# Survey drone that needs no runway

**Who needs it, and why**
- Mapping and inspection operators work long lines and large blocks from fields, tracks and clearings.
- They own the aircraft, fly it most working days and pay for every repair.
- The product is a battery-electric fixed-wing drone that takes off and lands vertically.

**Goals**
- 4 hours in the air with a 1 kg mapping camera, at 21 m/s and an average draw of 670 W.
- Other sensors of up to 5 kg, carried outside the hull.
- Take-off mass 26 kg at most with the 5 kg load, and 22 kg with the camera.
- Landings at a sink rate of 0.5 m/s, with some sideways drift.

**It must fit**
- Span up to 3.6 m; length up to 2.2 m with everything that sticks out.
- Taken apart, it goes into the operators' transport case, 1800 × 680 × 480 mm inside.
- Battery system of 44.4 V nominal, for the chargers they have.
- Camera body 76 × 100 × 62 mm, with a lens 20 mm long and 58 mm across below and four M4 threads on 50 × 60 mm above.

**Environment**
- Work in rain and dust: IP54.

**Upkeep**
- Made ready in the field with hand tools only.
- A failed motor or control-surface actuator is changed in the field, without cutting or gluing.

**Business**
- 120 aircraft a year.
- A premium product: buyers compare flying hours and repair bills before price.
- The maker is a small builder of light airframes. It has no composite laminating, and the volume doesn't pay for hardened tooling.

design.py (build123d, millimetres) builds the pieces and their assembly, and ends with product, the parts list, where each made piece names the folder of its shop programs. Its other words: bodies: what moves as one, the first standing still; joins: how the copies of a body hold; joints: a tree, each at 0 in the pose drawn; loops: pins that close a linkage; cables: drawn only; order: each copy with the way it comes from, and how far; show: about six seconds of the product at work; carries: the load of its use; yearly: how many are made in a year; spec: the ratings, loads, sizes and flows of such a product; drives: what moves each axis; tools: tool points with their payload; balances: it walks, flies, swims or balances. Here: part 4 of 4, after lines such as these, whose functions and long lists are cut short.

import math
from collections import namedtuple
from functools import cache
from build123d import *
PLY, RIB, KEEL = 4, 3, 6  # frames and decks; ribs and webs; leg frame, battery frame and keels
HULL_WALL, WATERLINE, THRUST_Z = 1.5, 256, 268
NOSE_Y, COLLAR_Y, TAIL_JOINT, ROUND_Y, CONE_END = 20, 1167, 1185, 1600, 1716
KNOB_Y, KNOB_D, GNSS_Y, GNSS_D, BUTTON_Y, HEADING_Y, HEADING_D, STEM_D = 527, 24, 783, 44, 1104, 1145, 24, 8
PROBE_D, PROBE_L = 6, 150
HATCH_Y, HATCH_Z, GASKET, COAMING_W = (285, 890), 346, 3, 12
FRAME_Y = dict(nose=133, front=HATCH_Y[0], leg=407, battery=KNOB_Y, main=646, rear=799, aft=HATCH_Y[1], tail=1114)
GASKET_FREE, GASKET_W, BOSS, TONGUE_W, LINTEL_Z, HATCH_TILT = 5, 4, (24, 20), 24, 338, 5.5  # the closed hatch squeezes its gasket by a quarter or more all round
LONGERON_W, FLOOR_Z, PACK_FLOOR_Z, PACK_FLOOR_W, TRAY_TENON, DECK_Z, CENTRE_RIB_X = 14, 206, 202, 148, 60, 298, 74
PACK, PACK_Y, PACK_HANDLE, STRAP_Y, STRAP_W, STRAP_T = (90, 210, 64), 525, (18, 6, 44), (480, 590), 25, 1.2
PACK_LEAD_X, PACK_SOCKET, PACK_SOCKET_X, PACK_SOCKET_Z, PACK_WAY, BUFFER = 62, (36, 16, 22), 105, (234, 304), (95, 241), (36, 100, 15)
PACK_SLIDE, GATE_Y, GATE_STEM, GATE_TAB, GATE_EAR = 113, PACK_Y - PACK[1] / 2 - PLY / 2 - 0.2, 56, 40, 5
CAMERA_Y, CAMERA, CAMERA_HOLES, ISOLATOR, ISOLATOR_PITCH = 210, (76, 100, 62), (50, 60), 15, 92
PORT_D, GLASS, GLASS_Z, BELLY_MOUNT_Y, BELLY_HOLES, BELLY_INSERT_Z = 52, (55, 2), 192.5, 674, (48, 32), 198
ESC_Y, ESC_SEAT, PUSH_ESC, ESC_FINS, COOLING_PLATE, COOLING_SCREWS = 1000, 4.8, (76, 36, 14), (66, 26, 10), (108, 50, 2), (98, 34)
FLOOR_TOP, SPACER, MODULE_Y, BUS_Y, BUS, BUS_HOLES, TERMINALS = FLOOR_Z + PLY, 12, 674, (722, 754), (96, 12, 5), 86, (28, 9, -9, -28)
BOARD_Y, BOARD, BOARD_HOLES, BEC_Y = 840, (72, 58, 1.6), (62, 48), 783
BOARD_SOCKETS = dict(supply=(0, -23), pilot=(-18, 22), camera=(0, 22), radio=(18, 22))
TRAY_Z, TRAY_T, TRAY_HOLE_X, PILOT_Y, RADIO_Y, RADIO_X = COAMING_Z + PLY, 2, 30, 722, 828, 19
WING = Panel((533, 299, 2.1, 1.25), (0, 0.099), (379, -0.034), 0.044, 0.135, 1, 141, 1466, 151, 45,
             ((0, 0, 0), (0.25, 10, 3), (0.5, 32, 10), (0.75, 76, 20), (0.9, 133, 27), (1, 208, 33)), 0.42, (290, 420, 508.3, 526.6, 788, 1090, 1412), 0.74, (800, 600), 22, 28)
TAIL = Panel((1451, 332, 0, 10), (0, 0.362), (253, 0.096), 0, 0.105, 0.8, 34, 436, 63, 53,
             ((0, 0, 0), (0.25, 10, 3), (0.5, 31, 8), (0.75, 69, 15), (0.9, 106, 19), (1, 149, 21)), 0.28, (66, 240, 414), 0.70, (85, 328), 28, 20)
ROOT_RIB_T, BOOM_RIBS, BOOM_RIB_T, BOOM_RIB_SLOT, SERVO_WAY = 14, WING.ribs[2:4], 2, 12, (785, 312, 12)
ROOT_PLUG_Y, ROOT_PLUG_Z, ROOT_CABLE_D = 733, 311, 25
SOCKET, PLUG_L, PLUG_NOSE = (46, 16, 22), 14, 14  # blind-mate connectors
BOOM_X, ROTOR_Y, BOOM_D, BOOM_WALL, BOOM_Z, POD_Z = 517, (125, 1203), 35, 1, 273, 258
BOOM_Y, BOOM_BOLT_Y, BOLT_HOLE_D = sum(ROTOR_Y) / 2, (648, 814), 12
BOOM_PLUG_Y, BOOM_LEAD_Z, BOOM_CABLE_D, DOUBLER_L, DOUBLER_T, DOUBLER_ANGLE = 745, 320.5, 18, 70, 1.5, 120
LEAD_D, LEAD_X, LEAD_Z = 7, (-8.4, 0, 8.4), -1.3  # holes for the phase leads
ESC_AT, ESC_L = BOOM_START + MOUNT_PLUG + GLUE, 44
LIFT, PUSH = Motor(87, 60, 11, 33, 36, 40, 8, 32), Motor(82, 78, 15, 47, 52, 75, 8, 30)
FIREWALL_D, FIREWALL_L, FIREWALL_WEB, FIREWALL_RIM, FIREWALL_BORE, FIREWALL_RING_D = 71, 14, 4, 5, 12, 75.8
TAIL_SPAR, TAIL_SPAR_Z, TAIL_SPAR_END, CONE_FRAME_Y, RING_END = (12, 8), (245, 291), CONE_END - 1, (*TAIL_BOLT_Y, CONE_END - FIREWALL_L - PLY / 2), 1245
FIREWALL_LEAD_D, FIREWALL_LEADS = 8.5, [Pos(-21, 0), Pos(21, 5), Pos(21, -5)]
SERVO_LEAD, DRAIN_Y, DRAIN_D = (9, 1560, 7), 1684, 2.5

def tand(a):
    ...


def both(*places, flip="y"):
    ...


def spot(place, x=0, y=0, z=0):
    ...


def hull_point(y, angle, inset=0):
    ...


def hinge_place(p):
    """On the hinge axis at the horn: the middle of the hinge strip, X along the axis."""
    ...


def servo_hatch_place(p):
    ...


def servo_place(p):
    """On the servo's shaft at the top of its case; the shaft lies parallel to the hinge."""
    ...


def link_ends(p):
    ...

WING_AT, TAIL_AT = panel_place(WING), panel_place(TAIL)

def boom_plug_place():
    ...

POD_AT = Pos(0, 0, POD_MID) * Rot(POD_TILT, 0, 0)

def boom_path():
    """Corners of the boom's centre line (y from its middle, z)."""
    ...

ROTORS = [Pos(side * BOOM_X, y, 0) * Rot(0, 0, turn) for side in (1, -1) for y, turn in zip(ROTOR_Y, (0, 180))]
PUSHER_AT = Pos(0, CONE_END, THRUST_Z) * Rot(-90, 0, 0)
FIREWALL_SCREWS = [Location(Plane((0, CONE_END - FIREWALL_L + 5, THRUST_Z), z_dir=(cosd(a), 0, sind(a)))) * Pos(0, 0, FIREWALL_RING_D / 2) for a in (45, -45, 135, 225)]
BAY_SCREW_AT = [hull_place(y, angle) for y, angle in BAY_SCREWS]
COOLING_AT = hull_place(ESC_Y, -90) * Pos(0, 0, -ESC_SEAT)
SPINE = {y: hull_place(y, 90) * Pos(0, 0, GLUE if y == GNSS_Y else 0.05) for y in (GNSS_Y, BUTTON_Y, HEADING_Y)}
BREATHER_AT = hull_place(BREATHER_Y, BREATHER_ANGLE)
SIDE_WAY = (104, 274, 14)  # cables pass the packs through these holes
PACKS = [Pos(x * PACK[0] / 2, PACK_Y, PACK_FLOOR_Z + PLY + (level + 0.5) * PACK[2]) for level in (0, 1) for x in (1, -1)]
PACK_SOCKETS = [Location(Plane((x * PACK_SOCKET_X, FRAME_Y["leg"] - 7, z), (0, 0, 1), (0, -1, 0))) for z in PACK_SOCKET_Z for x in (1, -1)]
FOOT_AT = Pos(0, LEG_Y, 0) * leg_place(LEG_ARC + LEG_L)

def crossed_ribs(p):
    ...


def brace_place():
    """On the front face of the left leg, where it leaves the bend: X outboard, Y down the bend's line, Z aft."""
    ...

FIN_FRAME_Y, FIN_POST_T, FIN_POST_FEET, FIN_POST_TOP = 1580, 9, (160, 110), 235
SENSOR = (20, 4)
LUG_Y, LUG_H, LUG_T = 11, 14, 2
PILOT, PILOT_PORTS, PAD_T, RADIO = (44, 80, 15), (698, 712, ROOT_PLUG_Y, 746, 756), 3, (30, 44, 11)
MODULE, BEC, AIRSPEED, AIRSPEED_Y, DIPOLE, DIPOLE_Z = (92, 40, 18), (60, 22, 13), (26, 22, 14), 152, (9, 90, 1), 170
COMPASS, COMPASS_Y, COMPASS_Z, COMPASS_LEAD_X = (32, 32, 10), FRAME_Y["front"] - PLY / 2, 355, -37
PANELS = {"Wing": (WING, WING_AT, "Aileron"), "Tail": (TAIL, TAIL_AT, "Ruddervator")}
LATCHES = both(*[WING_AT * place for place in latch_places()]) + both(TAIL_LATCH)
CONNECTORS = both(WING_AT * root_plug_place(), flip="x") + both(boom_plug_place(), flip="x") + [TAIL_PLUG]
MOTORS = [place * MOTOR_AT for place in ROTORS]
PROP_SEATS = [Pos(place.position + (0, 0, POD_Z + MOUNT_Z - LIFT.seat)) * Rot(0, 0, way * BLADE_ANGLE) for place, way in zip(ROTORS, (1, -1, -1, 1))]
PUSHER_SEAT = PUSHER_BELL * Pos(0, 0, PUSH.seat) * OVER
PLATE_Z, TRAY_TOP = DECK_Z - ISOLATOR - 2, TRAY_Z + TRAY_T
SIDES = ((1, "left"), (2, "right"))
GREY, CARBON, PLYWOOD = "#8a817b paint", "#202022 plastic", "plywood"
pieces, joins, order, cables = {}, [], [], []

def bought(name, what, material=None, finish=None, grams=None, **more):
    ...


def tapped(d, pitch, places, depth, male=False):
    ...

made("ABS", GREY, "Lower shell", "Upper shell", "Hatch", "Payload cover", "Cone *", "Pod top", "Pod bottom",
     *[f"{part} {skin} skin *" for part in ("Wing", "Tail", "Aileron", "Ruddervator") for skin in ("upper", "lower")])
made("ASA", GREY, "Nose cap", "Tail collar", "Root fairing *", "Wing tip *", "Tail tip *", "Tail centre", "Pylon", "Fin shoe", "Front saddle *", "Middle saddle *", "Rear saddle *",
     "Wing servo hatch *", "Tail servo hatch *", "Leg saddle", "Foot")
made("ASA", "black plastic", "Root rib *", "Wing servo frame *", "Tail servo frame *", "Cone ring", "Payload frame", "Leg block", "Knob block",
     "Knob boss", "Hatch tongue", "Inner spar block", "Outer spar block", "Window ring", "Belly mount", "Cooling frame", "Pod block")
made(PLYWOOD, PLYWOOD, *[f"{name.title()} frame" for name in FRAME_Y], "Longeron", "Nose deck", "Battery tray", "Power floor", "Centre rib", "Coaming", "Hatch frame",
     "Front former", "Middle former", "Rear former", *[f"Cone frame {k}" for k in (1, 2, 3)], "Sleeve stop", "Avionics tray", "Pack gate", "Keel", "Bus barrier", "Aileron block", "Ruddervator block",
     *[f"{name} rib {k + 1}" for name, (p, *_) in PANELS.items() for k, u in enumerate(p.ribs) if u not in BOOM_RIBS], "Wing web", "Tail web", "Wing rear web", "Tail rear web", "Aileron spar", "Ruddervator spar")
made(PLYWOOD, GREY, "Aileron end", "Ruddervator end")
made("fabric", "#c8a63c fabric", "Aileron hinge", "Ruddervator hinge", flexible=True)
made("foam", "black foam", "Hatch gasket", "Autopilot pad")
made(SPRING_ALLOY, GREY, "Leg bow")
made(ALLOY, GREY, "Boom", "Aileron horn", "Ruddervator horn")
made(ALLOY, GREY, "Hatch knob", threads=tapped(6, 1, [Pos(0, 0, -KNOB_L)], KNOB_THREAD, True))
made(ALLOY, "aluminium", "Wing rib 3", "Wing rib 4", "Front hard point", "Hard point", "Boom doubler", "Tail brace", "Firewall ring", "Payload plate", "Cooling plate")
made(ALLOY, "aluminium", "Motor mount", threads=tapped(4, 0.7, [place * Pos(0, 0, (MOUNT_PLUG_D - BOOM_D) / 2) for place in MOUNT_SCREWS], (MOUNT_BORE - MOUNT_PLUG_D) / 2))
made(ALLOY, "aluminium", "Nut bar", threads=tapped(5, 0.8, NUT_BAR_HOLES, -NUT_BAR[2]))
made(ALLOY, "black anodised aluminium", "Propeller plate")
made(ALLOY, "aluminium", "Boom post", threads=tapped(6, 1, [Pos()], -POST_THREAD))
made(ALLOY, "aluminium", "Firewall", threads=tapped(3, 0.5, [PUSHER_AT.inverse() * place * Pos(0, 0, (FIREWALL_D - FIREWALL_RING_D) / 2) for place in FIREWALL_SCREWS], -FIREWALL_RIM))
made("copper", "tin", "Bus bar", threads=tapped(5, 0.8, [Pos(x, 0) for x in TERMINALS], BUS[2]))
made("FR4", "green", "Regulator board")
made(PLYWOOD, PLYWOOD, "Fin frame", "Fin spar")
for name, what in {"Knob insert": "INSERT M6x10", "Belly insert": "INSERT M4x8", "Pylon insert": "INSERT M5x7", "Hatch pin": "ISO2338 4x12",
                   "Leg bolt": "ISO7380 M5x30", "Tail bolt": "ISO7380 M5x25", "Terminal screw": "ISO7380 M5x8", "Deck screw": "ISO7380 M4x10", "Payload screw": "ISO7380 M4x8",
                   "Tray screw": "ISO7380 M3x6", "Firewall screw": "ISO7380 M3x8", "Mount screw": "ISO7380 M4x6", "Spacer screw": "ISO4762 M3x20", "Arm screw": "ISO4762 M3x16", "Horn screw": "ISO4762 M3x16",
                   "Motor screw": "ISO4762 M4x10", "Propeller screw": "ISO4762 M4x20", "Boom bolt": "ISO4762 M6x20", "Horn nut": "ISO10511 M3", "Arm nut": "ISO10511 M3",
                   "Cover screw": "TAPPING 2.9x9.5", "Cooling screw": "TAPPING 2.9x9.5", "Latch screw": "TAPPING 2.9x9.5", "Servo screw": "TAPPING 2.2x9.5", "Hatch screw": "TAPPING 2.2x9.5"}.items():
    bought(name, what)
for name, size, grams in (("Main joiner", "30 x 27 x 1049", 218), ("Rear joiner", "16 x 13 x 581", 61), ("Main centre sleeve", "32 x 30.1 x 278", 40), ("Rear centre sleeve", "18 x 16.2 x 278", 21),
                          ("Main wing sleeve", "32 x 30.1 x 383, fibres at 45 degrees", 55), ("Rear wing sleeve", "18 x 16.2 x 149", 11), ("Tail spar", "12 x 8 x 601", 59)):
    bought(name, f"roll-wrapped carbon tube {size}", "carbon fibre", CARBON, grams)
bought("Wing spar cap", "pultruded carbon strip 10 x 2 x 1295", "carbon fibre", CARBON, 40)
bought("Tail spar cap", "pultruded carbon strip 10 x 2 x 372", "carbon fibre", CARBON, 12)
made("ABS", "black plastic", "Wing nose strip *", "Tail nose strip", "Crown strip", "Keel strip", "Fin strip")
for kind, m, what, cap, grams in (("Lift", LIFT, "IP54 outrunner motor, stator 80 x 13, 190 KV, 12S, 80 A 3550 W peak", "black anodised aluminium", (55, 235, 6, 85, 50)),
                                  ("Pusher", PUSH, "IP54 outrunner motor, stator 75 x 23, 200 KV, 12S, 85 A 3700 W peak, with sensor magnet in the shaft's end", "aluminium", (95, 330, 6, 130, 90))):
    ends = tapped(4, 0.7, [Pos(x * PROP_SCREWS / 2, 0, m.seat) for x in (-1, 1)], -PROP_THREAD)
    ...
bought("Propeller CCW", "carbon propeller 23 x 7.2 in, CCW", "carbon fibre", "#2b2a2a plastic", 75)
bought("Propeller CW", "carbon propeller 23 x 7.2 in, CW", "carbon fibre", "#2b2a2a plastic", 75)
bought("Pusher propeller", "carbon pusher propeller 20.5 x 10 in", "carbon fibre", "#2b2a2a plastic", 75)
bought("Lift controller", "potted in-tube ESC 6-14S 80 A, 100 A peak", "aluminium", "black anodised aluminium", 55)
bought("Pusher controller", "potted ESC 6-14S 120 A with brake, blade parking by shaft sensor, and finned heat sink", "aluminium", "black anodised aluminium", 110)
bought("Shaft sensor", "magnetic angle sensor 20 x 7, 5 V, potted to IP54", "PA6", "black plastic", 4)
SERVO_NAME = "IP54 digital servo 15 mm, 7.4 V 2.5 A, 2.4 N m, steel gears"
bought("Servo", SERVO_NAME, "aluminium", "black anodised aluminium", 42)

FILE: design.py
bought("Servo arm", SERVO_NAME, "aluminium", "aluminium", 4)
bought("Aileron pushrod", "M3 pushrod with two ball links", "steel", "black plastic", 5)
bought("Ruddervator pushrod", "M3 pushrod with two ball links, short", "steel", "black plastic", 5)
bought("Draw latch", "flush over-centre draw latch 65 x 26, adjustable bail", "stainless steel", GREY, 20)
bought("Latch keeper", "keeper for draw latch", "stainless steel", GREY, 4)
bought("Socket", "blind-mate socket, IP54 when mated, with floating contacts: three 7 mm of 180 A peak, 6 signal, 1 coax", "PA6", "black plastic", 22)
bought("Plug", "blind-mate plug, IP54 when mated: three 7 mm contacts of 180 A peak, 6 signal, 1 coax", "PA6", "black plastic", 20)
bought("Battery pack", "semi-solid lithium pack 6S 22.2 V 38 Ah, 190 A peak, with protection, thermistor, leads and webbing handle", "lithium pouch cells", "#30486e plastic", 2600)
bought("Pack buffer", "self-adhesive foam pad 36 x 100 x 15", "foam", "black foam", 4)
bought("Long strap", "hook-and-loop strap 25 x 700", "fabric", "black fabric", 14, flexible=True)
bought("Pack socket", "anti-spark socket: two 7 mm contacts of 180 A peak, 4 signal", "PA6", "black plastic", 14)
bought("Pack plug", "anti-spark plug: two 7 mm contacts of 180 A peak, 4 signal", "PA6", "black plastic", 14)
bought("Power module", "power module 2S2P, 60 V: motor output of 350 A peak with solid-state switch, fuse and current sensor; two unswitched outputs, fused 5 A", "aluminium", "black anodised aluminium", 140)
bought("Servo regulator", "BEC 12S to 7.4 V 10 A, with input fuse", "aluminium", "#b02020 paint", 35)
bought("Cable lug", "upright copper lug M5, 8 AWG, barrel in heat-shrink", "copper", "tin", 4)
bought("Feed lug", "upright copper lug M5, 6 AWG, barrel in heat-shrink", "copper", "tin", 6)
bought("Mount bush", "nylon bush 5.7 x 7 x 8", "PA6", "black plastic", 0.2)
bought("Firewall bush", "nylon bush 7.2 x 8.5 x 4", "PA6", "black plastic", 0.2)
bought("Boom grommet", "nylon grommet strip, 56 long", "PA6", "black plastic", 0.3)
bought("Payload seal", "closed-cell foam tape 4 x 1.5, 480 long", "foam", "black foam", 0.5)
bought("Cooling seal", "closed-cell foam tape 4 x 1.5, 250 long", "foam", "black foam", 0.3)
bought("Camera window", "optical window 55 x 2, flat, anti-reflection coated", "glass", "clear", 12)
bought("Breather", "sintered breather 4 x 13", "stainless steel", "dark grey paint", 1)
bought("Knob seal", "EPDM sealing washer 6 x 14 x 1.5", "rubber EPDM", "black rubber", 0.3)
bought("Drive-in nut", "ribbed drive-in nut M3 x 4 for plywood", "steel", "zinc steel", 0.5, threads=tapped(3, 0.5, [Pos(0, 0, -0.8)], PLY + 0.8))
bought("Spacer", "nylon spacer 3.2 x 7 x 12", "PA6", "white plastic", 0.5)
bought("Autopilot", "autopilot 5 V 3 W, triple IMU, barometer, compass, 14 outputs, 2 CAN", "aluminium", "#d86a20 paint", 75)
bought("Radio", "telemetry and control radio 12 V 5 W", "aluminium", "black anodised aluminium", 30)
bought("RTK receiver", "dual-antenna RTK receiver 5 V 1 W", "aluminium", "aluminium", 25)
bought("Airspeed sensor", "differential pressure sensor 5 V, CAN in and out", "ABS", "black plastic", 10)
bought("Compass", "three-axis magnetic compass sensor 5 V 0.2 W, CAN with terminator", "ABS", "black plastic", 10)
bought("Pitot probe", "pitot-static probe 6 x 188", "aluminium", "dark grey paint", 12)
bought("GNSS antenna", "GNSS patch antenna 44", "ABS", GREY, 22)
bought("Heading antenna", "GNSS patch antenna 24", "ABS", GREY, 9)
bought("Radio antenna", "printed dipole 900 MHz", "FR4", "black plastic", 3)
bought("Arming button", "sealed latching push button 8 mm, 12 V", "aluminium", "dark grey paint", 4)
bought("Camera", "61 MP mapping camera with 35 mm lens, 12 V 10 W", "aluminium", "black paint", 900, threads=tapped(4, 0.7, GridLocations(*CAMERA_HOLES, 2, 2), -8))
bought("Isolator", "rubber bobbin 15 x 15, M4 both ends", "rubber", "black rubber", 6, threads=tapped(4, 0.7, [Pos()], -6.5) + tapped(4, 0.7, [Pos(0, 0, -ISOLATOR)], 6.5))


def copy(name, *numbers):
    return [f"{name}-{k}" for k in numbers or (1,)]


def share(name, count, k):
    """The k-th lot of count copies."""
    return copy(name, *range(count * (k - 1) + 1, count * k + 1))


def flat(names):
    return [one for name in names for one in (name if isinstance(name, list) else [name if name[-1].isdigit() and "-" in name else f"{name}-1"])]


def join(kind, piece, *others):
    joins.extend([one, other, kind] for one in flat([piece]) for other in flat(others))


def put(names, way=None, travel=60, **more):
    names = flat(names if isinstance(names, (list, tuple)) else [names])
    return {"put": [name.removesuffix("-1") if name.startswith("@") else name for name in names], **({"from": [round(v, 5) for v in way], "travel": travel} if way else {}), **more}


def group(name, *sequence):
    return {"group": name, "steps": list(sequence)}


def axis_of(place, name="z"):
    return getattr(Plane(place), name + "_dir")


UP, DOWN, FORE, AFT, LEFT, RIGHT = (0, 0, 1), (0, 0, -1), (0, -1, 0), (0, 1, 0), (1, 0, 0), (-1, 0, 0)
FRAMES = [f"{name.title()} frame" for name in FRAME_Y]
bodies, joints, loops, drives = {"airframe": []}, [], [], []

# Fuselage: the skeleton is bonded, set in the lower shell, and closed by the upper shell
# Where a square plywood edge meets a sloping shell, thickened epoxy fills the wedge; round the coaming it is also the rain seal. It isn't drawn
join("glue", copy("Longeron", 1, 2), *FRAMES)
join("glue", "Lower shell", *FRAMES, copy("Longeron", 1, 2), copy("Keel", 1, 2), "Payload frame", "Cooling frame", "Belly mount", "Leg block", "Nose cap", "Tail collar", "Leg saddle")
join("glue", "Upper shell", *FRAMES, copy("Longeron", 1, 2), "Coaming", "Nose cap", "Tail collar", "Root fairing left", "Root fairing right", "Heading antenna", "Arming button")
join("glue", "Nose deck", "Nose frame", "Front frame", "Airspeed sensor")
join("glue", "Front frame", "Compass")
join("glue", "Battery tray", *FRAMES[1:5], copy("Keel", 1, 2), "Leg block")
join("glue", copy("Keel", 1, 2), "Leg frame", "Battery frame", "Leg block")
join("glue", "Leg block", "Leg frame", copy("Nut bar", 1, 2))
join("glue", "Power floor", "Main frame", "Rear frame", "Aft frame", "Belly mount", "Bus barrier", "Power module", "Servo regulator")
join("glue", copy("Centre rib", 1, 2), "Main frame", "Rear frame", "Main centre sleeve", "Rear centre sleeve")
join("glue", "Coaming", *FRAMES[1:7], "Knob block")
join("glue", ["Root fairing left-1", "Root fairing right-1"], "Main centre sleeve", "Rear centre sleeve")
join("glue", "Tail collar", "Tail frame", "Socket-5")
join("glue", "Nose cap", "Pitot probe")
join("glue", "Leg bow", copy("Foot", 1, 2))
join("press", "Belly mount", share("Belly insert", 4, 1))  # the knurled inserts, here and in the pylon, are melted in
join("press", "Knob block", "Knob insert")
join("press", "Power floor", share("Drive-in nut", 8, 1))
join("press", "Coaming", share("Drive-in nut", 4, 3))
skeleton = group("skeleton", put("Battery frame"), put(copy("Keel", 1, 2), FORE), put("Leg frame", FORE), put("Battery tray", UP, 150),
                 put("Front frame", FORE), put("Main frame", AFT), put("Power floor", AFT), put("Rear frame", AFT, 120),
                 put("Aft frame", AFT), put("Nose deck", FORE), put("Nose frame", FORE), put("Longeron-1", LEFT), put("Tail frame", RIGHT), put("Longeron-2", RIGHT),
                 put(share("Drive-in nut", 8, 1), DOWN), put(copy("Centre rib", 1, 2), UP, 80), put("@coaming", UP, 80),
                 put("Knob block", UP), put("Knob insert", UP), put("Tail collar", AFT, 90), put(share("Isolator", 4, 1), DOWN, 130), put(share("Deck screw", 4, 1), UP, 100), put("Airspeed sensor", UP, 100),
                 put("Compass", FORE, 30))
order += [
    group("coaming", put("Coaming"), put(share("Drive-in nut", 4, 3), DOWN)), skeleton, put("Lower shell"), put("Payload frame", UP, 120), put(["Leg block", "Belly mount", "Cooling frame"], UP, 120),
    put([copy("Nut bar", 1, 2), share("Belly insert", 4, 1)], UP, 100), put("@skeleton", UP, 120), put("Nose cap", UP),
    put("Upper shell", UP, 180), put("Pitot probe", FORE), put("Heading antenna", axis_of(SPINE[HEADING_Y]), 30), put("Arming button", axis_of(SPINE[BUTTON_Y]), 30),
    put(["Main centre sleeve", "Rear centre sleeve"], LEFT, 300), put("Root fairing left", LEFT, 100), put("Root fairing right", RIGHT, 100),
    *[put(f"Socket-{k + 1}", axis_of(CONNECTORS[k]), 30) for k in (0, 1, 4)],
    put("Leg saddle", DOWN), group("legs", put("Leg bow"), *[put(f"Foot-{k + 1}", axis_of(place, "x"), 30) for k, place in enumerate(both(FOOT_AT))]),
    put("@legs", DOWN), put(share("Leg bolt", 4, 1), DOWN),
]

# Power, avionics and payload go in through the hatch and the belly
join("glue", "Avionics tray", "Autopilot pad", "Radio", "RTK receiver")
join("glue", "Autopilot pad", "Autopilot")
join("glue", "Payload frame", "Payload seal")
join("glue", "Window ring", "Payload cover", "Camera window")
join("glue", "Cooling frame", "Cooling seal")
join("glue", "Cooling plate", "Pusher controller")
join("glue", "Leg frame", share("Pack socket", 4, 1))
join("glue", "Main frame", "Pack buffer")
BELOW = axis_of(COOLING_AT)

from_hatch = lambda name: [put(f"{name}-{k}", path=[[0, -30, 0], [-place.position.X / 2, 0, 0], [0, 0, 220]]) for k, place in enumerate(PACK_SOCKETS, 1)]
order += [
    put("Power module", path=[[0, 54, 0], [0, 0, 220]]), put("Servo regulator", path=[[0, -45, 0], [0, 0, 220]]), *from_hatch("Pack socket"), put("Pack buffer", FORE, 30), put("Bus barrier", UP, 200),
    put(share("Spacer", 8, 1), UP, 220), put(copy("Bus bar", 1, 2), UP, 200), put("Regulator board", UP, 200), put(share("Spacer screw", 8, 1), UP, 200),
    put([share("Cable lug", 6, 1), share("Feed lug", 2, 1)], UP, 200), put(share("Terminal screw", 8, 1), UP, 200),
    put("Avionics tray", UP), put(share("Tray screw", 4, 1), UP), put(["Autopilot pad", "Radio", "RTK receiver"], UP), put("Autopilot", UP),
    group("payload", put("Camera"), put("Payload plate", UP), put(share("Payload screw", 4, 2), UP)),
    put("@payload", DOWN, 140), put(share("Payload screw", 4, 1), DOWN, 140), put("Payload seal", DOWN),
    group("cover", put("Payload cover"), put("Window ring", UP), put("Camera window", UP)), put("@cover", DOWN),
    *[put(f"Cover screw-{k + 1}", axis_of(place), 30) for k, place in enumerate(BAY_SCREW_AT)],
    group("pusher's controller", put("Cooling plate"), put("Pusher controller", -BELOW)), put("Cooling seal", BELOW), put("@pusher's controller", BELOW), put(share("Cooling screw", 4, 1), BELOW),
]


def panel(name, s, hand):
    """Joins, joints and the order of one wing or tail panel; returns the steps up to its upper skin, and those after it."""
    p, at, flap = PANELS[name]
    k = s + 2 * (p is TAIL)
    placed = lambda place: both(at * place)[s - 1]
    up, out = axis_of(placed(Location())), axis_of(placed(Location()), "x")
    skins, flap_skins = ([f"{part} {skin} skin {hand}-1" for skin in ("lower", "upper")] for part in (name, flap))
    ribs, caps = [f"{name} rib {n + 1}-{s}" for n in range(len(p.ribs))], share(f"{name} spar cap", 2, s)
    web, rear_web, spar, horn, end, strip, pushrod = (f"{piece}-{s}" for piece in (f"{name} web", f"{name} rear web", f"{flap} spar", f"{flap} horn", f"{flap} end", f"{flap} hinge", f"{flap} pushrod"))
    hatch, servo, arm, servo_ring = f"{name} servo hatch {hand}-1", f"Servo-{k}", f"Servo arm-{k}", f"{name} servo frame {hand}-1"
    filler, nose = f"{flap} block-{s}", f"Wing nose strip {hand}-1" if p is WING else f"Tail nose strip-{s}"
    join("glue", skins, ribs, rear_web, nose, f"{name} tip {hand}", f"Root rib {hand}" if p is WING else "Tail centre")
    join("glue", skins[0], skins[1], caps[0], servo_ring)
    join("glue", skins[1], caps[1], strip)
    join("glue", web, caps, ribs[-len(crossed_ribs(p)):])
    join("glue", flap_skins, spar, filler)
    join("glue", flap_skins[0], flap_skins[1])
    join("glue", flap_skins[1], strip)
    join("glue", spar, horn, end)
    join("glue", filler, horn, spar)
    if p is TAIL:
        join("glue", "Tail brace", web, caps, ribs[0])

    title, hinge = f"{hand} {flap.lower()}", placed(hinge_place(p))
    axis = list(axis_of(hinge, "x") * (1 if s == 1 else -1))
    pins = [list(spot(placed(Pos(end_point)))) for end_point in link_ends(p)]
    bodies.update({title: flat([flap_skins, spar, filler, horn, end, f"Horn screw-{k}", f"Horn nut-{k}"]), f"{title} arm": [arm, f"Arm screw-{k}", f"Arm nut-{k}"], f"{title} rod": [pushrod]})
    joints.extend([{"name": title, "type": "hinge", "on": "airframe", "moves": title, "at": list(hinge.position), "axis": axis, "range": [-p.down, p.up], "flexes": strip},
                   {"name": f"{title} servo", "type": "hinge", "on": "airframe", "moves": f"{title} arm", "at": list(placed(servo_place(p)).position), "axis": axis},
                   {"name": f"{title} link", "type": "hinge", "on": f"{title} arm", "moves": f"{title} rod", "at": pins[0], "axis": axis}])
    loops.append({"between": [f"{title} rod", title], "at": pins[1], "axis": axis})
    drives.append({"joint": title, "by": [servo, arm], "rated": 1, "peak": 2.4, "speed": 360, "brake": False})

    along, under, inboard = axis_of(hinge, "x"), -axis_of(placed(servo_hatch_place(p))), -axis_of(hinge, "x")
    aft = axis_of(hinge, "y") * (1 if s == 1 else -1)
    aside = [group(title, put(flap_skins[1]), put(strip, -up), put(spar, -up), put(filler, -up), put(flap_skins[0], -up), put(horn, inboard), put(end, along)),
             group(f"{title} drive", put(hatch), put([servo, arm], path=[list(inboard * 0.4), list(-under * 50)]), put(share("Servo screw", 2, k), inboard, 40), put(pushrod, inboard), put(f"Arm screw-{k}", inboard, 30),
                   put(f"Arm nut-{k}", along, 12))]
    blocks = [f"Inner spar block-{s}", f"Outer spar block-{s}"] * (p is WING)
    join("glue", blocks, web, f"Main wing sleeve-{s}")
    inside = [put(nose, up), put(ribs, up), put(web, up), *[put(one, up) for one in blocks], put(rear_web, up), put(servo_ring, up), put(caps[1], up), put(f"{name} tip {hand}", up)]
    after = [put(skins[1], up), put(f"@{title}", aft, 120), put(f"@{title} drive", under), put(share("Hatch screw", 4, k), under, 30),
             put(f"Horn screw-{k}", inboard, 24), put(f"Horn nut-{k}", along, 12)]
    return aside, skins[0], caps[0], inside, after, up, out


def motor(kind, k):
    """The fixed parts of a motor, and the parts that turn."""
    return flat([f"{kind} base-{k}", f"{kind} winding-{k}", share(f"{kind} bearing", 2, k)]), [f"{kind} bell-{k}", f"{kind} cap-{k}"]


def rotor(name, kind, k, at, axis, turning, rated, peak, rpm):
    fixed, moving = motor(kind, k)
    bodies[name] = moving + flat(turning)
    joints.append({"name": name, "type": "hinge", "on": "airframe", "moves": name, "at": list(at), "axis": list(axis)})
    drives.append({"joint": name, "by": [fixed[1], moving[0]], "rated": rated, "peak": peak, "speed": 6 * rpm, "brake": False})


# Wings and booms. A boom comes off by its two bolts, and a pod, with its motor and controller, by the mount's two screws
LIFT_NAMES, PROPELLERS = ("front left rotor", "rear left rotor", "front right rotor", "rear right rotor"), ("Propeller CW-1", "Propeller CCW-1", "Propeller CCW-2", "Propeller CW-2")
order.append(put(["Main joiner", "Rear joiner"], LEFT, 700))
for s, hand in SIDES:
    aside, lower, cap, inside, after, up, out = panel("Wing", s, hand)
    way, boom, saddles = (LEFT, RIGHT)[s - 1], f"Boom-{s}", [f"{part} saddle {hand}-1" for part in ("Front", "Middle", "Rear")]
    sleeves, points = [f"Main wing sleeve-{s}", f"Rear wing sleeve-{s}"], [f"Front hard point-{s}", f"Hard point-{s}"]
    join("glue", sleeves, f"Root rib {hand}", f"Wing rib 1-{s}")
    join("glue", sleeves[0], f"Wing rib 2-{s}", f"Wing rib 3-{s}", points[0])
    join("glue", f"Wing rib 1-{s}", f"Sleeve stop-{s}")
    join("glue", [f"Wing rib 3-{s}", f"Wing rib 4-{s}"], points, f"Socket-{s + 2}")
    join("glue", f"Root rib {hand}", f"Plug-{s}")
    join("glue", f"Root fairing {hand}", f"Socket-{s}")
    join("glue", boom, saddles, share("Boom post", 2, s), f"Boom doubler-{s}", f"Boom grommet-{s}")
    join("glue", saddles[1], f"Plug-{s + 2}")
    ends = []
    for k in (2 * s - 1, 2 * s):
        tip_way, pod_up, pod = -axis_of(ROTORS[k - 1], "y"), axis_of(ROTORS[k - 1] * POD_AT), LIFT_NAMES[k - 1].replace("rotor", "pod")
        join("glue", f"Motor mount-{k}", f"Lift controller-{k}", f"Pod block-{k}", share("Mount bush", 3, k))
        join("glue", f"Pod top-{k}", f"Pod block-{k}", f"Pod bottom-{k}")
        rotor(LIFT_NAMES[k - 1], "Lift", k, PROP_SEATS[k - 1].position, UP, [PROPELLERS[k - 1], f"Propeller plate-{k}", share("Propeller screw", 2, k)], 2.2, 4, 7600)
        aside.append(group(pod, put(f"Motor mount-{k}"), *[put(bush, tip_way, 12) for bush in share("Mount bush", 3, k)], put(f"Lift controller-{k}", -tip_way, 30),
                           put(sum(motor("Lift", k), []), DOWN), put(share("Motor screw", 4, k), UP, 30), put(f"Pod block-{k}", UP, 30), put(f"Pod top-{k}", pod_up), put(f"Pod bottom-{k}", DOWN, 80)))
        ends += [put(f"@{pod}", tip_way, 100), put(share("Mount screw", 2, k), DOWN, 40)]
    order += [
        *aside,
        group(f"{hand} wing", put(lower), put(f"Root rib {hand}", up), put(cap, up), *inside, put(points, UP), put(sleeves, [-v for v in way], 400), put(f"Sleeve stop-{s}", up),
              put(f"Socket-{s + 2}", UP), put(f"Plug-{s}", -out, 30), *after),
        group(f"{hand} boom", put(boom), put(share("Boom post", 2, s), along=boom), put(f"Boom doubler-{s}", UP), put(f"Boom grommet-{s}", UP), put(saddles, UP), put(f"Plug-{s + 2}", UP), *ends),
        put(f"@{hand} wing", way, 400), put(f"@{hand} boom", DOWN), put(share("Boom bolt", 2, s), UP),
    ]

# Tail and cone
join("glue", "Tail centre", "Tail brace")
tail_steps = [put("Tail centre"), put("Tail brace", axis_of(brace_place(), "y"))]
for s, hand in SIDES:
    aside, lower, cap, inside, after, up, out = panel("Tail", s, hand)
    order += aside
    tail_steps += [put(cap, -up), put(lower, -up), *inside, *after]
HALVES, CONE_FRAMES = ["Cone left-1", "Cone right-1"], [f"Cone frame {k}-1" for k in (1, 2, 3)]
STRIPS = ["Crown strip-1", "Keel strip-1", "Fin strip-1"]
join("glue", HALVES, CONE_FRAMES, STRIPS, "Cone ring", "Firewall ring", "Fin frame", "Fin spar", "Fin shoe", "Pylon")
join("glue", *HALVES)
join("glue", copy("Tail spar", 1, 2), CONE_FRAMES, "Fin frame", "Cone ring")
join("glue", CONE_FRAMES[2], "Firewall ring")
join("glue", CONE_FRAMES[1], "Radio antenna")
join("glue", "Cone ring", "Plug-5")
join("glue", "Firewall", share("Firewall bush", 3, 1), "Shaft sensor")
join("press", "Pylon", copy("Pylon insert", 1, 2))
rotor("pusher", "Pusher", 1, PUSHER_SEAT.position, AFT, ["Pusher propeller", "Propeller plate-5", share("Propeller screw", 2, 5)], 2.5, 4, 7500)
order += [
    group("tailplane", *tail_steps),
    group("pusher drive", put("Firewall"), put(share("Firewall bush", 3, 1), FORE, 20), put(sum(motor("Pusher", 1), []), AFT), put(share("Motor screw", 4, 5), FORE, 30), put("Shaft sensor", FORE, 30)),
    group("cone frames", put("Cone ring"), put(copy("Tail spar", 1, 2), AFT, 160), put(CONE_FRAMES[0], AFT, 230), put("Fin frame", AFT, 160), put(CONE_FRAMES[1], AFT, 120),
          put(CONE_FRAMES[2], AFT), put("Firewall ring", AFT), put("Radio antenna", path=[[0, -10, 0], [60, 0, 0]]), put("Plug-5", FORE, 100)),
    group("cone", put("Cone right"), put(STRIPS, LEFT), put("@cone frames", LEFT, 100), put("Fin spar", LEFT), put("Fin shoe", LEFT), put("Cone left", LEFT, 100), put("Pylon", UP), put(copy("Pylon insert", 1, 2), UP),
          put("@pusher drive", AFT), *[put(f"Firewall screw-{k + 1}", axis_of(place), 15) for k, place in enumerate(FIREWALL_SCREWS)], put("@tailplane", UP), put(copy("Tail bolt", 1, 2), UP)),
    put("@cone", AFT, 100),
]

# Latches, propellers, packs and hatch
for k, place in enumerate(LATCHES, 1):
    order += [put(f"Draw latch-{k}", axis_of(place), 25), put(f"Latch keeper-{k}", axis_of(place), 25), put(share("Latch screw", 4, k), axis_of(place), 25)]
join("glue", "Hatch", "Front former", "Middle former", "Rear former", "GNSS antenna", "Breather", "Knob boss")
join("glue", "Middle former", "Knob boss")
join("glue", "Rear former", "Hatch tongue")
join("glue", "Hatch frame", "Front former", "Middle former", "Rear former", "Hatch gasket", copy("Hatch pin", 1, 2))
join("glue", "Battery tray", copy("Long strap", 1, 2))
join("tie", copy("Long strap", 1, 2), share("Battery pack", 2, 2))  # closed by hook and loop, they draw the upper packs down on the lower
for k in range(1, len(PACKS) + 1):
    join("press", f"Pack socket-{k}", f"Pack plug-{k}")  # it is the contacts that grip
order += [
    put(list(PROPELLERS), DOWN), put(share("Propeller plate", 4, 1), DOWN), put(share("Propeller screw", 8, 1), DOWN),
    put("Pusher propeller", AFT), put("Propeller plate-5", AFT), put(share("Propeller screw", 2, 5), AFT),
    *[put(name, path=[[0, -PACK_SLIDE, 0], [0, 0, 220]]) for name in share("Battery pack", 4, 1)], put(copy("Long strap", 1, 2), in_place="tied"),
    put("Pack gate", UP, 150), *from_hatch("Pack plug"),
    group("hatch", put("Hatch"), put(["Front former", "Middle former", "Rear former"], DOWN), put("Knob boss", DOWN), put("Hatch frame", DOWN), put("Hatch tongue", path=[[0, -20, 0], [0, 0, -60]]),
          put(copy("Hatch pin", 1, 2), DOWN), put("Hatch gasket", DOWN),
          put("GNSS antenna", axis_of(SPINE[GNSS_Y]), 30), put("Breather", axis_of(BREATHER_AT), 30)),
    put("@hatch", turn={"at": [0, HATCH_Y[1], round(hull_point(HATCH_Y[1], 90).Z)], "axis": LEFT, "angle": -HATCH_TILT}, path=[[0, -15, 0], [0, 0, 80]]),
    put("Knob seal", UP), put("Hatch knob", UP),
]

# Rails
#   44.4 V, 95 A in hover, 320 A peak (the autopilot's limit for all five motors): four packs -> their plugs -> 2S2P in the power module -> its motor fuse and switch
#     -> 6 AWG -> bus bars -> 8 AWG to both wing roots and the pusher's controller. Only the motors hang on this bus
#   44.4 V, twice 5 A: the power module's two unswitched outputs, ahead of the motor fuse and each with its own -> 18 AWG -> servo regulator and regulator board
#   7.4 V, 10 A: servo regulator -> the autopilot's servo rail -> four servos
#   12 V, 3 A: regulator board -> camera and radio.   5 V, 3 A: regulator board -> autopilot -> RTK receiver, and airspeed sensor -> compass
# Loads and inputs
#   lift motors (80 A peak, 140 N at 7600 rpm): a controller behind each mount, by the root and the boom connector; three phase leads each; sensorless, braked electrically
#   pusher (85 A peak): the controller in the belly; three phase leads, by the tail connector, as are the shaft sensor's supply and signal, on the servos' ground
#   servos: autopilot outputs, by the root and tail connectors.   Antennas: coax to the RTK receiver and the radio.   Probe: two hoses to the airspeed sensor
#   arming button: in the motor switch's enable loop, debounced, in series with an output of the autopilot. Either one cuts the motors and leaves the avionics on,
#     so the button is worked while the motors are dead, and they are armed and stopped by radio from outside the rotors
# Leads are drawn as single runs; those to motors, servos, controllers and the hatch's antenna have a service loop and a plug
RED, BLACK, SIGNAL, PHASE, HOSE = "red rubber", "black rubber", "grey rubber", "blue rubber", "white rubber"


def lead(d, finish, *corners, mirrored=False):
    """A cable along the corners, bent round each on four diameters where there is room."""
    for way in (1, -1)[:1 + mirrored]:
        points = [Vector(way * q.X, q.Y, q.Z) for q in map(Vector, corners)]
        ways = [(b - a).normalized() for a, b in zip(points, points[1:])]
        through = [(points[0], ways[0])]
        for k in range(1, len(points) - 1):
            room = min((points[k] - points[n]).length * (0.98 if n in (0, len(points) - 1) else 0.49) for n in (k - 1, k + 1))
            back = min(max(4 * d * tand(ways[k - 1].get_angle(ways[k]) / 2), 2 * d), room)
            through += [(points[k] - ways[k - 1] * back, ways[k - 1]), (points[k] + ways[k] * back, ways[k])]
        through.append((points[-1], ways[-1]))
        through = [q for k, q in enumerate(through) if k in (0, len(through) - 1) or min((q[0] - through[n][0]).length for n in (k - 1, -1)) > 2]
        cables.append({"d": d, "finish": finish, "through": [["airframe", [round(v, 2) for v in at], [round(v, 4) for v in to]] for at, to in through]})


POLES_OF = ((1, RED, BUS_Y[0] - LUG_Y), (-1, BLACK, BUS_Y[1] + LUG_Y))
MODULE_TOP, LUG_TOP, BOARD_TOP, PORT_X, PORT_Z = FLOOR_TOP + MODULE[2], FLOOR_TOP + SPACER + BUS[2] + LUG_H, FLOOR_TOP + SPACER + BOARD[2], PILOT[0] / 2 + 2, TRAY_TOP + PAD_T + PILOT[2] / 2
ROOT_IN, ROOT_OUT, TAIL_IN, TAIL_OUT = WING.root - SOCKET[2] - 0.5, WING.root + PLUG_L, TAIL_JOINT - SOCKET[2] - 0.2, TAIL_JOINT + PLUG_L + 0.2
BOOM_IN, BOOM_OUT = BOOM_X - SOCKET[1] / 2, spot(boom_plug_place(), z=PLUG_L + 0.4).Z
RADIO_Z, RADIO_END = TRAY_TOP + RADIO[2] / 2, RADIO[1] / 2 + 2
BOARD_PLUGS = {name: (x, BOARD_Y + y) for name, (x, y) in BOARD_SOCKETS.items()}
on_controller = lambda along, across: spot(COOLING_AT, along, across, 4 - PUSH_ESC[2])
for level, (pack, socket) in enumerate(zip(PACKS[::2], PACK_SOCKETS[::2])):
    for k, d, colour in ((-1, 6.5, BLACK), (0, 2, SIGNAL), (1, 6.5, RED)):  # the thin lead brings the pack's data and thermistor
        z_pack, z, z_way = pack.position.Z + 6 * k, socket.position.Z + 6 * k, PACK_WAY[1] + 18 * level - 9 + 6 * k
        plug, back = (spot(socket, 6 * k, 0, along) for along in (PLUG_L + 0.4, -PACK_SOCKET[2]))
        lead(d, colour, (PACK_LEAD_X, PACK_Y - PACK[1] / 2, z_pack), (PACK_LEAD_X, plug.Y - 30, z_pack), (plug.X, plug.Y - 30, z), plug, mirrored=True)
        y, side = MODULE_Y + 6 + 7 * k, (MODULE[0] / 2, FLOOR_TOP + MODULE[2] / 2)
        inward = [(34, y, z_way + 4), (34, y, MODULE_TOP)] if level else [(side[0], y, side[1])]
        lead(d, colour, back, (back.X, FRAME_Y["battery"] + 25, z), (PACK_WAY[0], FRAME_Y["main"] - 25, z_way), (PACK_WAY[0], y, z_way), *inward, mirrored=True)
for pole, colour, y in POLES_OF:
    arch, y_root, y_feed = 280 - 8 * pole, ROOT_PLUG_Y - 7 * pole, MODULE_Y - 14
    lead(8.5, colour, (9 * pole, y_feed, MODULE_TOP), (9 * pole, y_feed, arch), (9 * pole, y, arch), (9 * pole, y, LUG_TOP))
    lead(6.5, colour, (28, y, LUG_TOP), (28, y, 258), (34, y_root, ROOT_PLUG_Z - 2), (ROOT_IN, y_root, ROOT_PLUG_Z - 2), mirrored=True)
    lead(6.5, colour, (-9 * pole, y, LUG_TOP), (-9 * pole, y, THRUST_Z), (-19 * pole, y + 40, THRUST_Z), (-27 * pole, 850, THRUST_Z), (-27 * pole, FRAME_Y["aft"], 256),
         on_controller(-PUSH_ESC[0] / 2 - 25, -9 * pole), on_controller(-PUSH_ESC[0] / 2, -9 * pole))
    lead(6.5, colour, (ROOT_OUT, y_root, ROOT_PLUG_Z - 2), (WING.ribs[0], y_root + 4, 313), (BOOM_IN - 40, BOOM_PLUG_Y - 6 * pole, BOOM_LEAD_Z), (BOOM_IN, BOOM_PLUG_Y - 6 * pole, BOOM_LEAD_Z), mirrored=True)
    y_module, z_floor, x = MODULE_Y + MODULE[1] / 2, FLOOR_TOP + 3, 34 + 1.3 * pole
    lead(2.2, colour, (-18 + 2 * pole, y_module, z_floor), (-18 + 2 * pole, BEC_Y - BEC[1] / 2, z_floor))
    x_plug, y_plug = BOARD_PLUGS["supply"]
    lead(2.2, colour, (x, y_module, z_floor), (x, BEC_Y, z_floor), (x, BEC_Y + 8, 252), (x_plug + 2 * pole, y_plug, 252), (x_plug + 2 * pole, y_plug, BOARD_TOP + 10))
for front, y_rotor in zip((-1, 1), ROTOR_Y):
    bends = [(BOOM_Y + front * abs(y), z) for y, z in boom_path()[2:0:-1]]
    for d, colour, x, start, rise in ((5.5, RED, 2.9, 2.9, -2), (5.5, BLACK, -2.9, 2.9, -2), (2, SIGNAL, 0, 6.5, 4)):
        lead(d, colour, *[(BOOM_X + x, BOOM_PLUG_Y + start * front, z) for z in (BOOM_OUT, BOOM_Z + rise - 6)],
             *[(BOOM_X + x, y, z + rise) for y, z in bends], (BOOM_X + x, y_rotor - front * (ESC_AT + ESC_L), POD_Z + rise), mirrored=True)
    for x in LEAD_X:
        lead(5.5, PHASE, *[(BOOM_X + x, y_rotor - front * y, POD_Z + LEAD_Z) for y in (ESC_AT, math.sqrt(LIFT.base_d ** 2 / 4 - x ** 2))], mirrored=True)
for x, at in zip((-9, 0, 9), (spot(PUSHER_AT * place) for place in FIREWALL_LEADS)):
    lead(6.5, PHASE, on_controller(PUSH_ESC[0] / 2, x), on_controller(PUSH_ESC[0] / 2 + 16, x), (x, FRAME_Y["tail"] - 22, THRUST_Z - 3), (x, TAIL_IN, THRUST_Z - 3))
    lead(6.5, PHASE, (x, TAIL_OUT, THRUST_Z - 3), (x, CONE_FRAME_Y[1] + 10, THRUST_Z - 3), (at.X, CONE_FRAME_Y[2] - 20, at.Z), at)
lead(2, SIGNAL, *[spot(COOLING_AT, PUSH_ESC[0] / 2 + along, 15, 2 - PUSH_ESC[2]) for along in (0, 16)], (15, FRAME_Y["tail"] - 22, THRUST_Z - 3), (15, TAIL_IN, THRUST_Z - 3))
lead(2, SIGNAL, (0, TAIL_OUT, 273), (0, CONE_END - FIREWALL_WEB - SENSOR[1], 273))
lead(3.5, SIGNAL, (PORT_X, ROOT_PLUG_Y, PORT_Z), (48, ROOT_PLUG_Y, PORT_Z), (48, ROOT_PLUG_Y, 316), (ROOT_IN, ROOT_PLUG_Y, 316), mirrored=True)
lead(3, SIGNAL, (ROOT_OUT, ROOT_PLUG_Y, 315), (BOOM_IN - 40, BOOM_PLUG_Y, BOOM_LEAD_Z), (BOOM_IN, BOOM_PLUG_Y, BOOM_LEAD_Z), mirrored=True)
wing_servo, tail_servo = (at * servo_place(p) for p, at, _ in PANELS.values())
for k, colour in ((-1.4, BLACK), (0, RED), (1.4, SIGNAL)):
    lead(1.3, colour, (ROOT_OUT, ROOT_PLUG_Y + 14 + k, 315), (WING.ribs[0] + 20, ROOT_PLUG_Y + 20 + k, 314), *[(BOOM_X + x, SERVO_WAY[0] + k, SERVO_WAY[1]) for x in (-30, 30)],
         spot(wing_servo, -50, k - 20, 3), spot(wing_servo, 0, k - 20, 3), mirrored=True)
    lead(1.3, colour, (4 + k, TAIL_OUT, 273), (SERVO_LEAD[0] + k, 1480, 278), (SERVO_LEAD[0] + k, SERVO_LEAD[1], 278.5), (SERVO_LEAD[0] + k, SERVO_LEAD[1], 334 - k), spot(TAIL_AT, TAIL.ribs[0], 120, -k),
         spot(tail_servo, -12, -20, 2 - k), spot(tail_servo, 0, -20, 2 - k), mirrored=True)
    lead(1.3, colour, (15 + k, PILOT_Y + PILOT[1] / 2 + 2, PORT_Z), (15 + k, RADIO_Y - RADIO_END, RADIO_Z), mirrored=True)
lead(2, SIGNAL, (-PORT_X, PILOT_PORTS[4], PORT_Z), (-43, PILOT_PORTS[4], PORT_Z), (-43, PILOT_PORTS[4], 290), (-34, FRAME_Y["aft"], 262),
     on_controller(-PUSH_ESC[0] / 2 - 25, 0), on_controller(-PUSH_ESC[0] / 2, 0))
lead(3.5, SIGNAL, (PORT_X, PILOT_PORTS[3], PORT_Z), (46, PILOT_PORTS[3], PORT_Z), (46, PILOT_PORTS[3], 276), (30, 860, 276), (0, 1080, 273), (0, TAIL_IN, 273))
lead(3, RED, (PORT_X, PILOT_PORTS[4], PORT_Z), (44, PILOT_PORTS[4], PORT_Z), (44, PILOT_PORTS[4], 285), (0, BEC_Y, 255), (0, BEC_Y, FLOOR_TOP + BEC[2]))
lead(3, RED, (-PORT_X, PILOT_PORTS[3], PORT_Z), (-46, PILOT_PORTS[3], PORT_Z), (-46, PILOT_PORTS[3], 282), (*BOARD_PLUGS["pilot"], 282), (*BOARD_PLUGS["pilot"], BOARD_TOP + 7))
lead(3, SIGNAL, (-PORT_X, PILOT_PORTS[0], PORT_Z), (-44, PILOT_PORTS[0], PORT_Z), (-44, PILOT_PORTS[0], 280), (-18, MODULE_Y + 16, 250), (-18, MODULE_Y + 16, MODULE_TOP))
way_x, way_z, _ = SIDE_WAY
lead(3, SIGNAL, (PORT_X, PILOT_PORTS[1], PORT_Z), (50, PILOT_PORTS[1], PORT_Z), (50, PILOT_PORTS[1], way_z), (way_x, PILOT_PORTS[1] - 15, way_z), (way_x, 265, way_z), (76, 230, way_z),
     (76, 215, 310), (30, AIRSPEED_Y + 4, 310), (AIRSPEED[0] / 2, AIRSPEED_Y + 4, 310))
y_compass, z_deck = COMPASS_Y - COMPASS[2] / 2, DECK_Z + PLY + 2
lead(3, SIGNAL, (-AIRSPEED[0] / 2, AIRSPEED_Y + 4, 310), (COMPASS_LEAD_X, AIRSPEED_Y + 4, z_deck), (COMPASS_LEAD_X, y_compass, z_deck), (COMPASS_LEAD_X, y_compass, COMPASS_Z),
     (-COMPASS[0] / 2, y_compass, COMPASS_Z))
lead(3, SIGNAL, (-PORT_X, PILOT_PORTS[1], PORT_Z), (-50, PILOT_PORTS[1], PORT_Z), (-50, PILOT_PORTS[1], way_z + 2), (-way_x, PILOT_PORTS[1] - 15, way_z + 2), (-way_x, 265, way_z + 2),
     (-75, CAMERA_Y + 10, 262), (-CAMERA[0] / 2, CAMERA_Y + 10, 262))
lead(3, RED, (*BOARD_PLUGS["camera"], BOARD_TOP + 7), (*BOARD_PLUGS["camera"], way_z - 2), (-48, 790, way_z - 2), (-way_x, 680, way_z - 2), (-way_x, 265, way_z - 2),
     (-75, CAMERA_Y + 20, 250), (-CAMERA[0] / 2, CAMERA_Y + 20, 250))
lead(2, RED, (*BOARD_PLUGS["radio"], BOARD_TOP + 7), (*BOARD_PLUGS["radio"], 290), (RADIO_X + 6, 795, 322), (RADIO_X + 6, 795, RADIO_Z), (RADIO_X + 6, RADIO_Y - RADIO_END, RADIO_Z))
lead(1.8, BLACK, spot(SPINE[GNSS_Y], z=-10), spot(SPINE[GNSS_Y], z=-17), (-RADIO_X, RADIO_Y - 10, 363), (-RADIO_X, RADIO_Y - 10, TRAY_TOP + RADIO[2]))
lead(1.8, BLACK, spot(SPINE[HEADING_Y], z=-10), spot(SPINE[HEADING_Y], z=-21), (0, 1090, 320), (-RADIO_X, 866, 320), (-RADIO_X, 866, RADIO_Z), (-RADIO_X, RADIO_Y + RADIO_END, RADIO_Z))
lead(1.8, BLACK, (RADIO_X, RADIO_Y + RADIO_END, RADIO_Z), (RADIO_X, 868, RADIO_Z), (RADIO_X, 868, 300), (14, 1080, 273), (14, TAIL_IN, 273))
lead(1.8, BLACK, (14, TAIL_OUT, 273), (21, 1490, 268), (21, FIN_FRAME_Y + 12, 268), (18, 1596, 248), (9, 1599, 236), (0, 1604, 231), (0, CONE_FRAME_Y[1] - FIN_POST_T / 2 - 1.9, DIPOLE_Z + DIPOLE[1] / 2 - 4))
lead(2, SIGNAL, spot(SPINE[BUTTON_Y], z=-10), spot(SPINE[BUTTON_Y], z=-22), (34, 900, 288), (19, MODULE_Y + 16, 288), (19, MODULE_Y + 16, MODULE_TOP))
lead(3, HOSE, (4, AIRSPEED_Y - AIRSPEED[1] / 2, 312), (4, 110, 312), (1.6, 70, WATERLINE), (1.6, NOSE_Y + 18, WATERLINE), mirrored=True)

LIFT_THRUST, PUSH_THRUST = 140, 110  # N, at full throttle
LIFT_SENSE = dict(zip(LIFT_NAMES, (-1, 1, 1, -1)))

product = {
    "name": "VTOL fixed-wing survey drone",
    "yearly": 120,
    "pieces": pieces,
    "bodies": bodies,
    "joins": joins,
    "joints": joints,
    "loops": loops,
    "drives": drives,
    # The rated 5 kg hangs under the balance point; the nose bay is for the camera
    "tools": [{"on": "Belly mount-1", "at": list(hull_point(BELLY_MOUNT_Y, -90)), "payload_kg": 5}],
    "carries": [{"on": ["Belly mount-1"], "newtons": 50}, {"on": ["Payload plate-1"], "newtons": 50}],
    "balances": True,
    "cables": cables,
    "order": order,
    "show": [
        {"move": {"left aileron": 22, "right aileron": -28, "left ruddervator": 28, "right ruddervator": 28}, "seconds": 0.7},
        {"move": {"left aileron": 0, "right aileron": 0, "left ruddervator": 0, "right ruddervator": 0}, "seconds": 0.5},
        {"move": {name: 1080 * sense for name, sense in LIFT_SENSE.items()}, "seconds": 1.6, "steady": True},
        {"move": {**{name: 2160 * sense for name, sense in LIFT_SENSE.items()}, "pusher": 1080}, "seconds": 1.6, "steady": True},
        {"move": {"pusher": 1800, "left aileron": -28, "right aileron": 22, "left ruddervator": 20, "right ruddervator": -20}, "seconds": 1, "steady": True},
        {"move": {"pusher": 2520, "left aileron": 0, "right aileron": 0, "left ruddervator": 0, "right ruddervator": 0}, "seconds": 1, "steady": True},
    ],
    "spec": {"size": [3200, 1830 + PROBE_L, None], "grams": 22000, "volts": 44.4, "watts": 670, "run_hours": 4, "ip": 54,
             "loads": [*[{"on": f"Motor mount-{k + 1}", "newtons": LIFT_THRUST, "way": UP, "at": list(spot(place))} for k, place in enumerate(MOTORS)],
                       {"on": "Firewall-1", "newtons": PUSH_THRUST, "way": FORE, "at": list(spot(PUSHER_AT))}]},
}
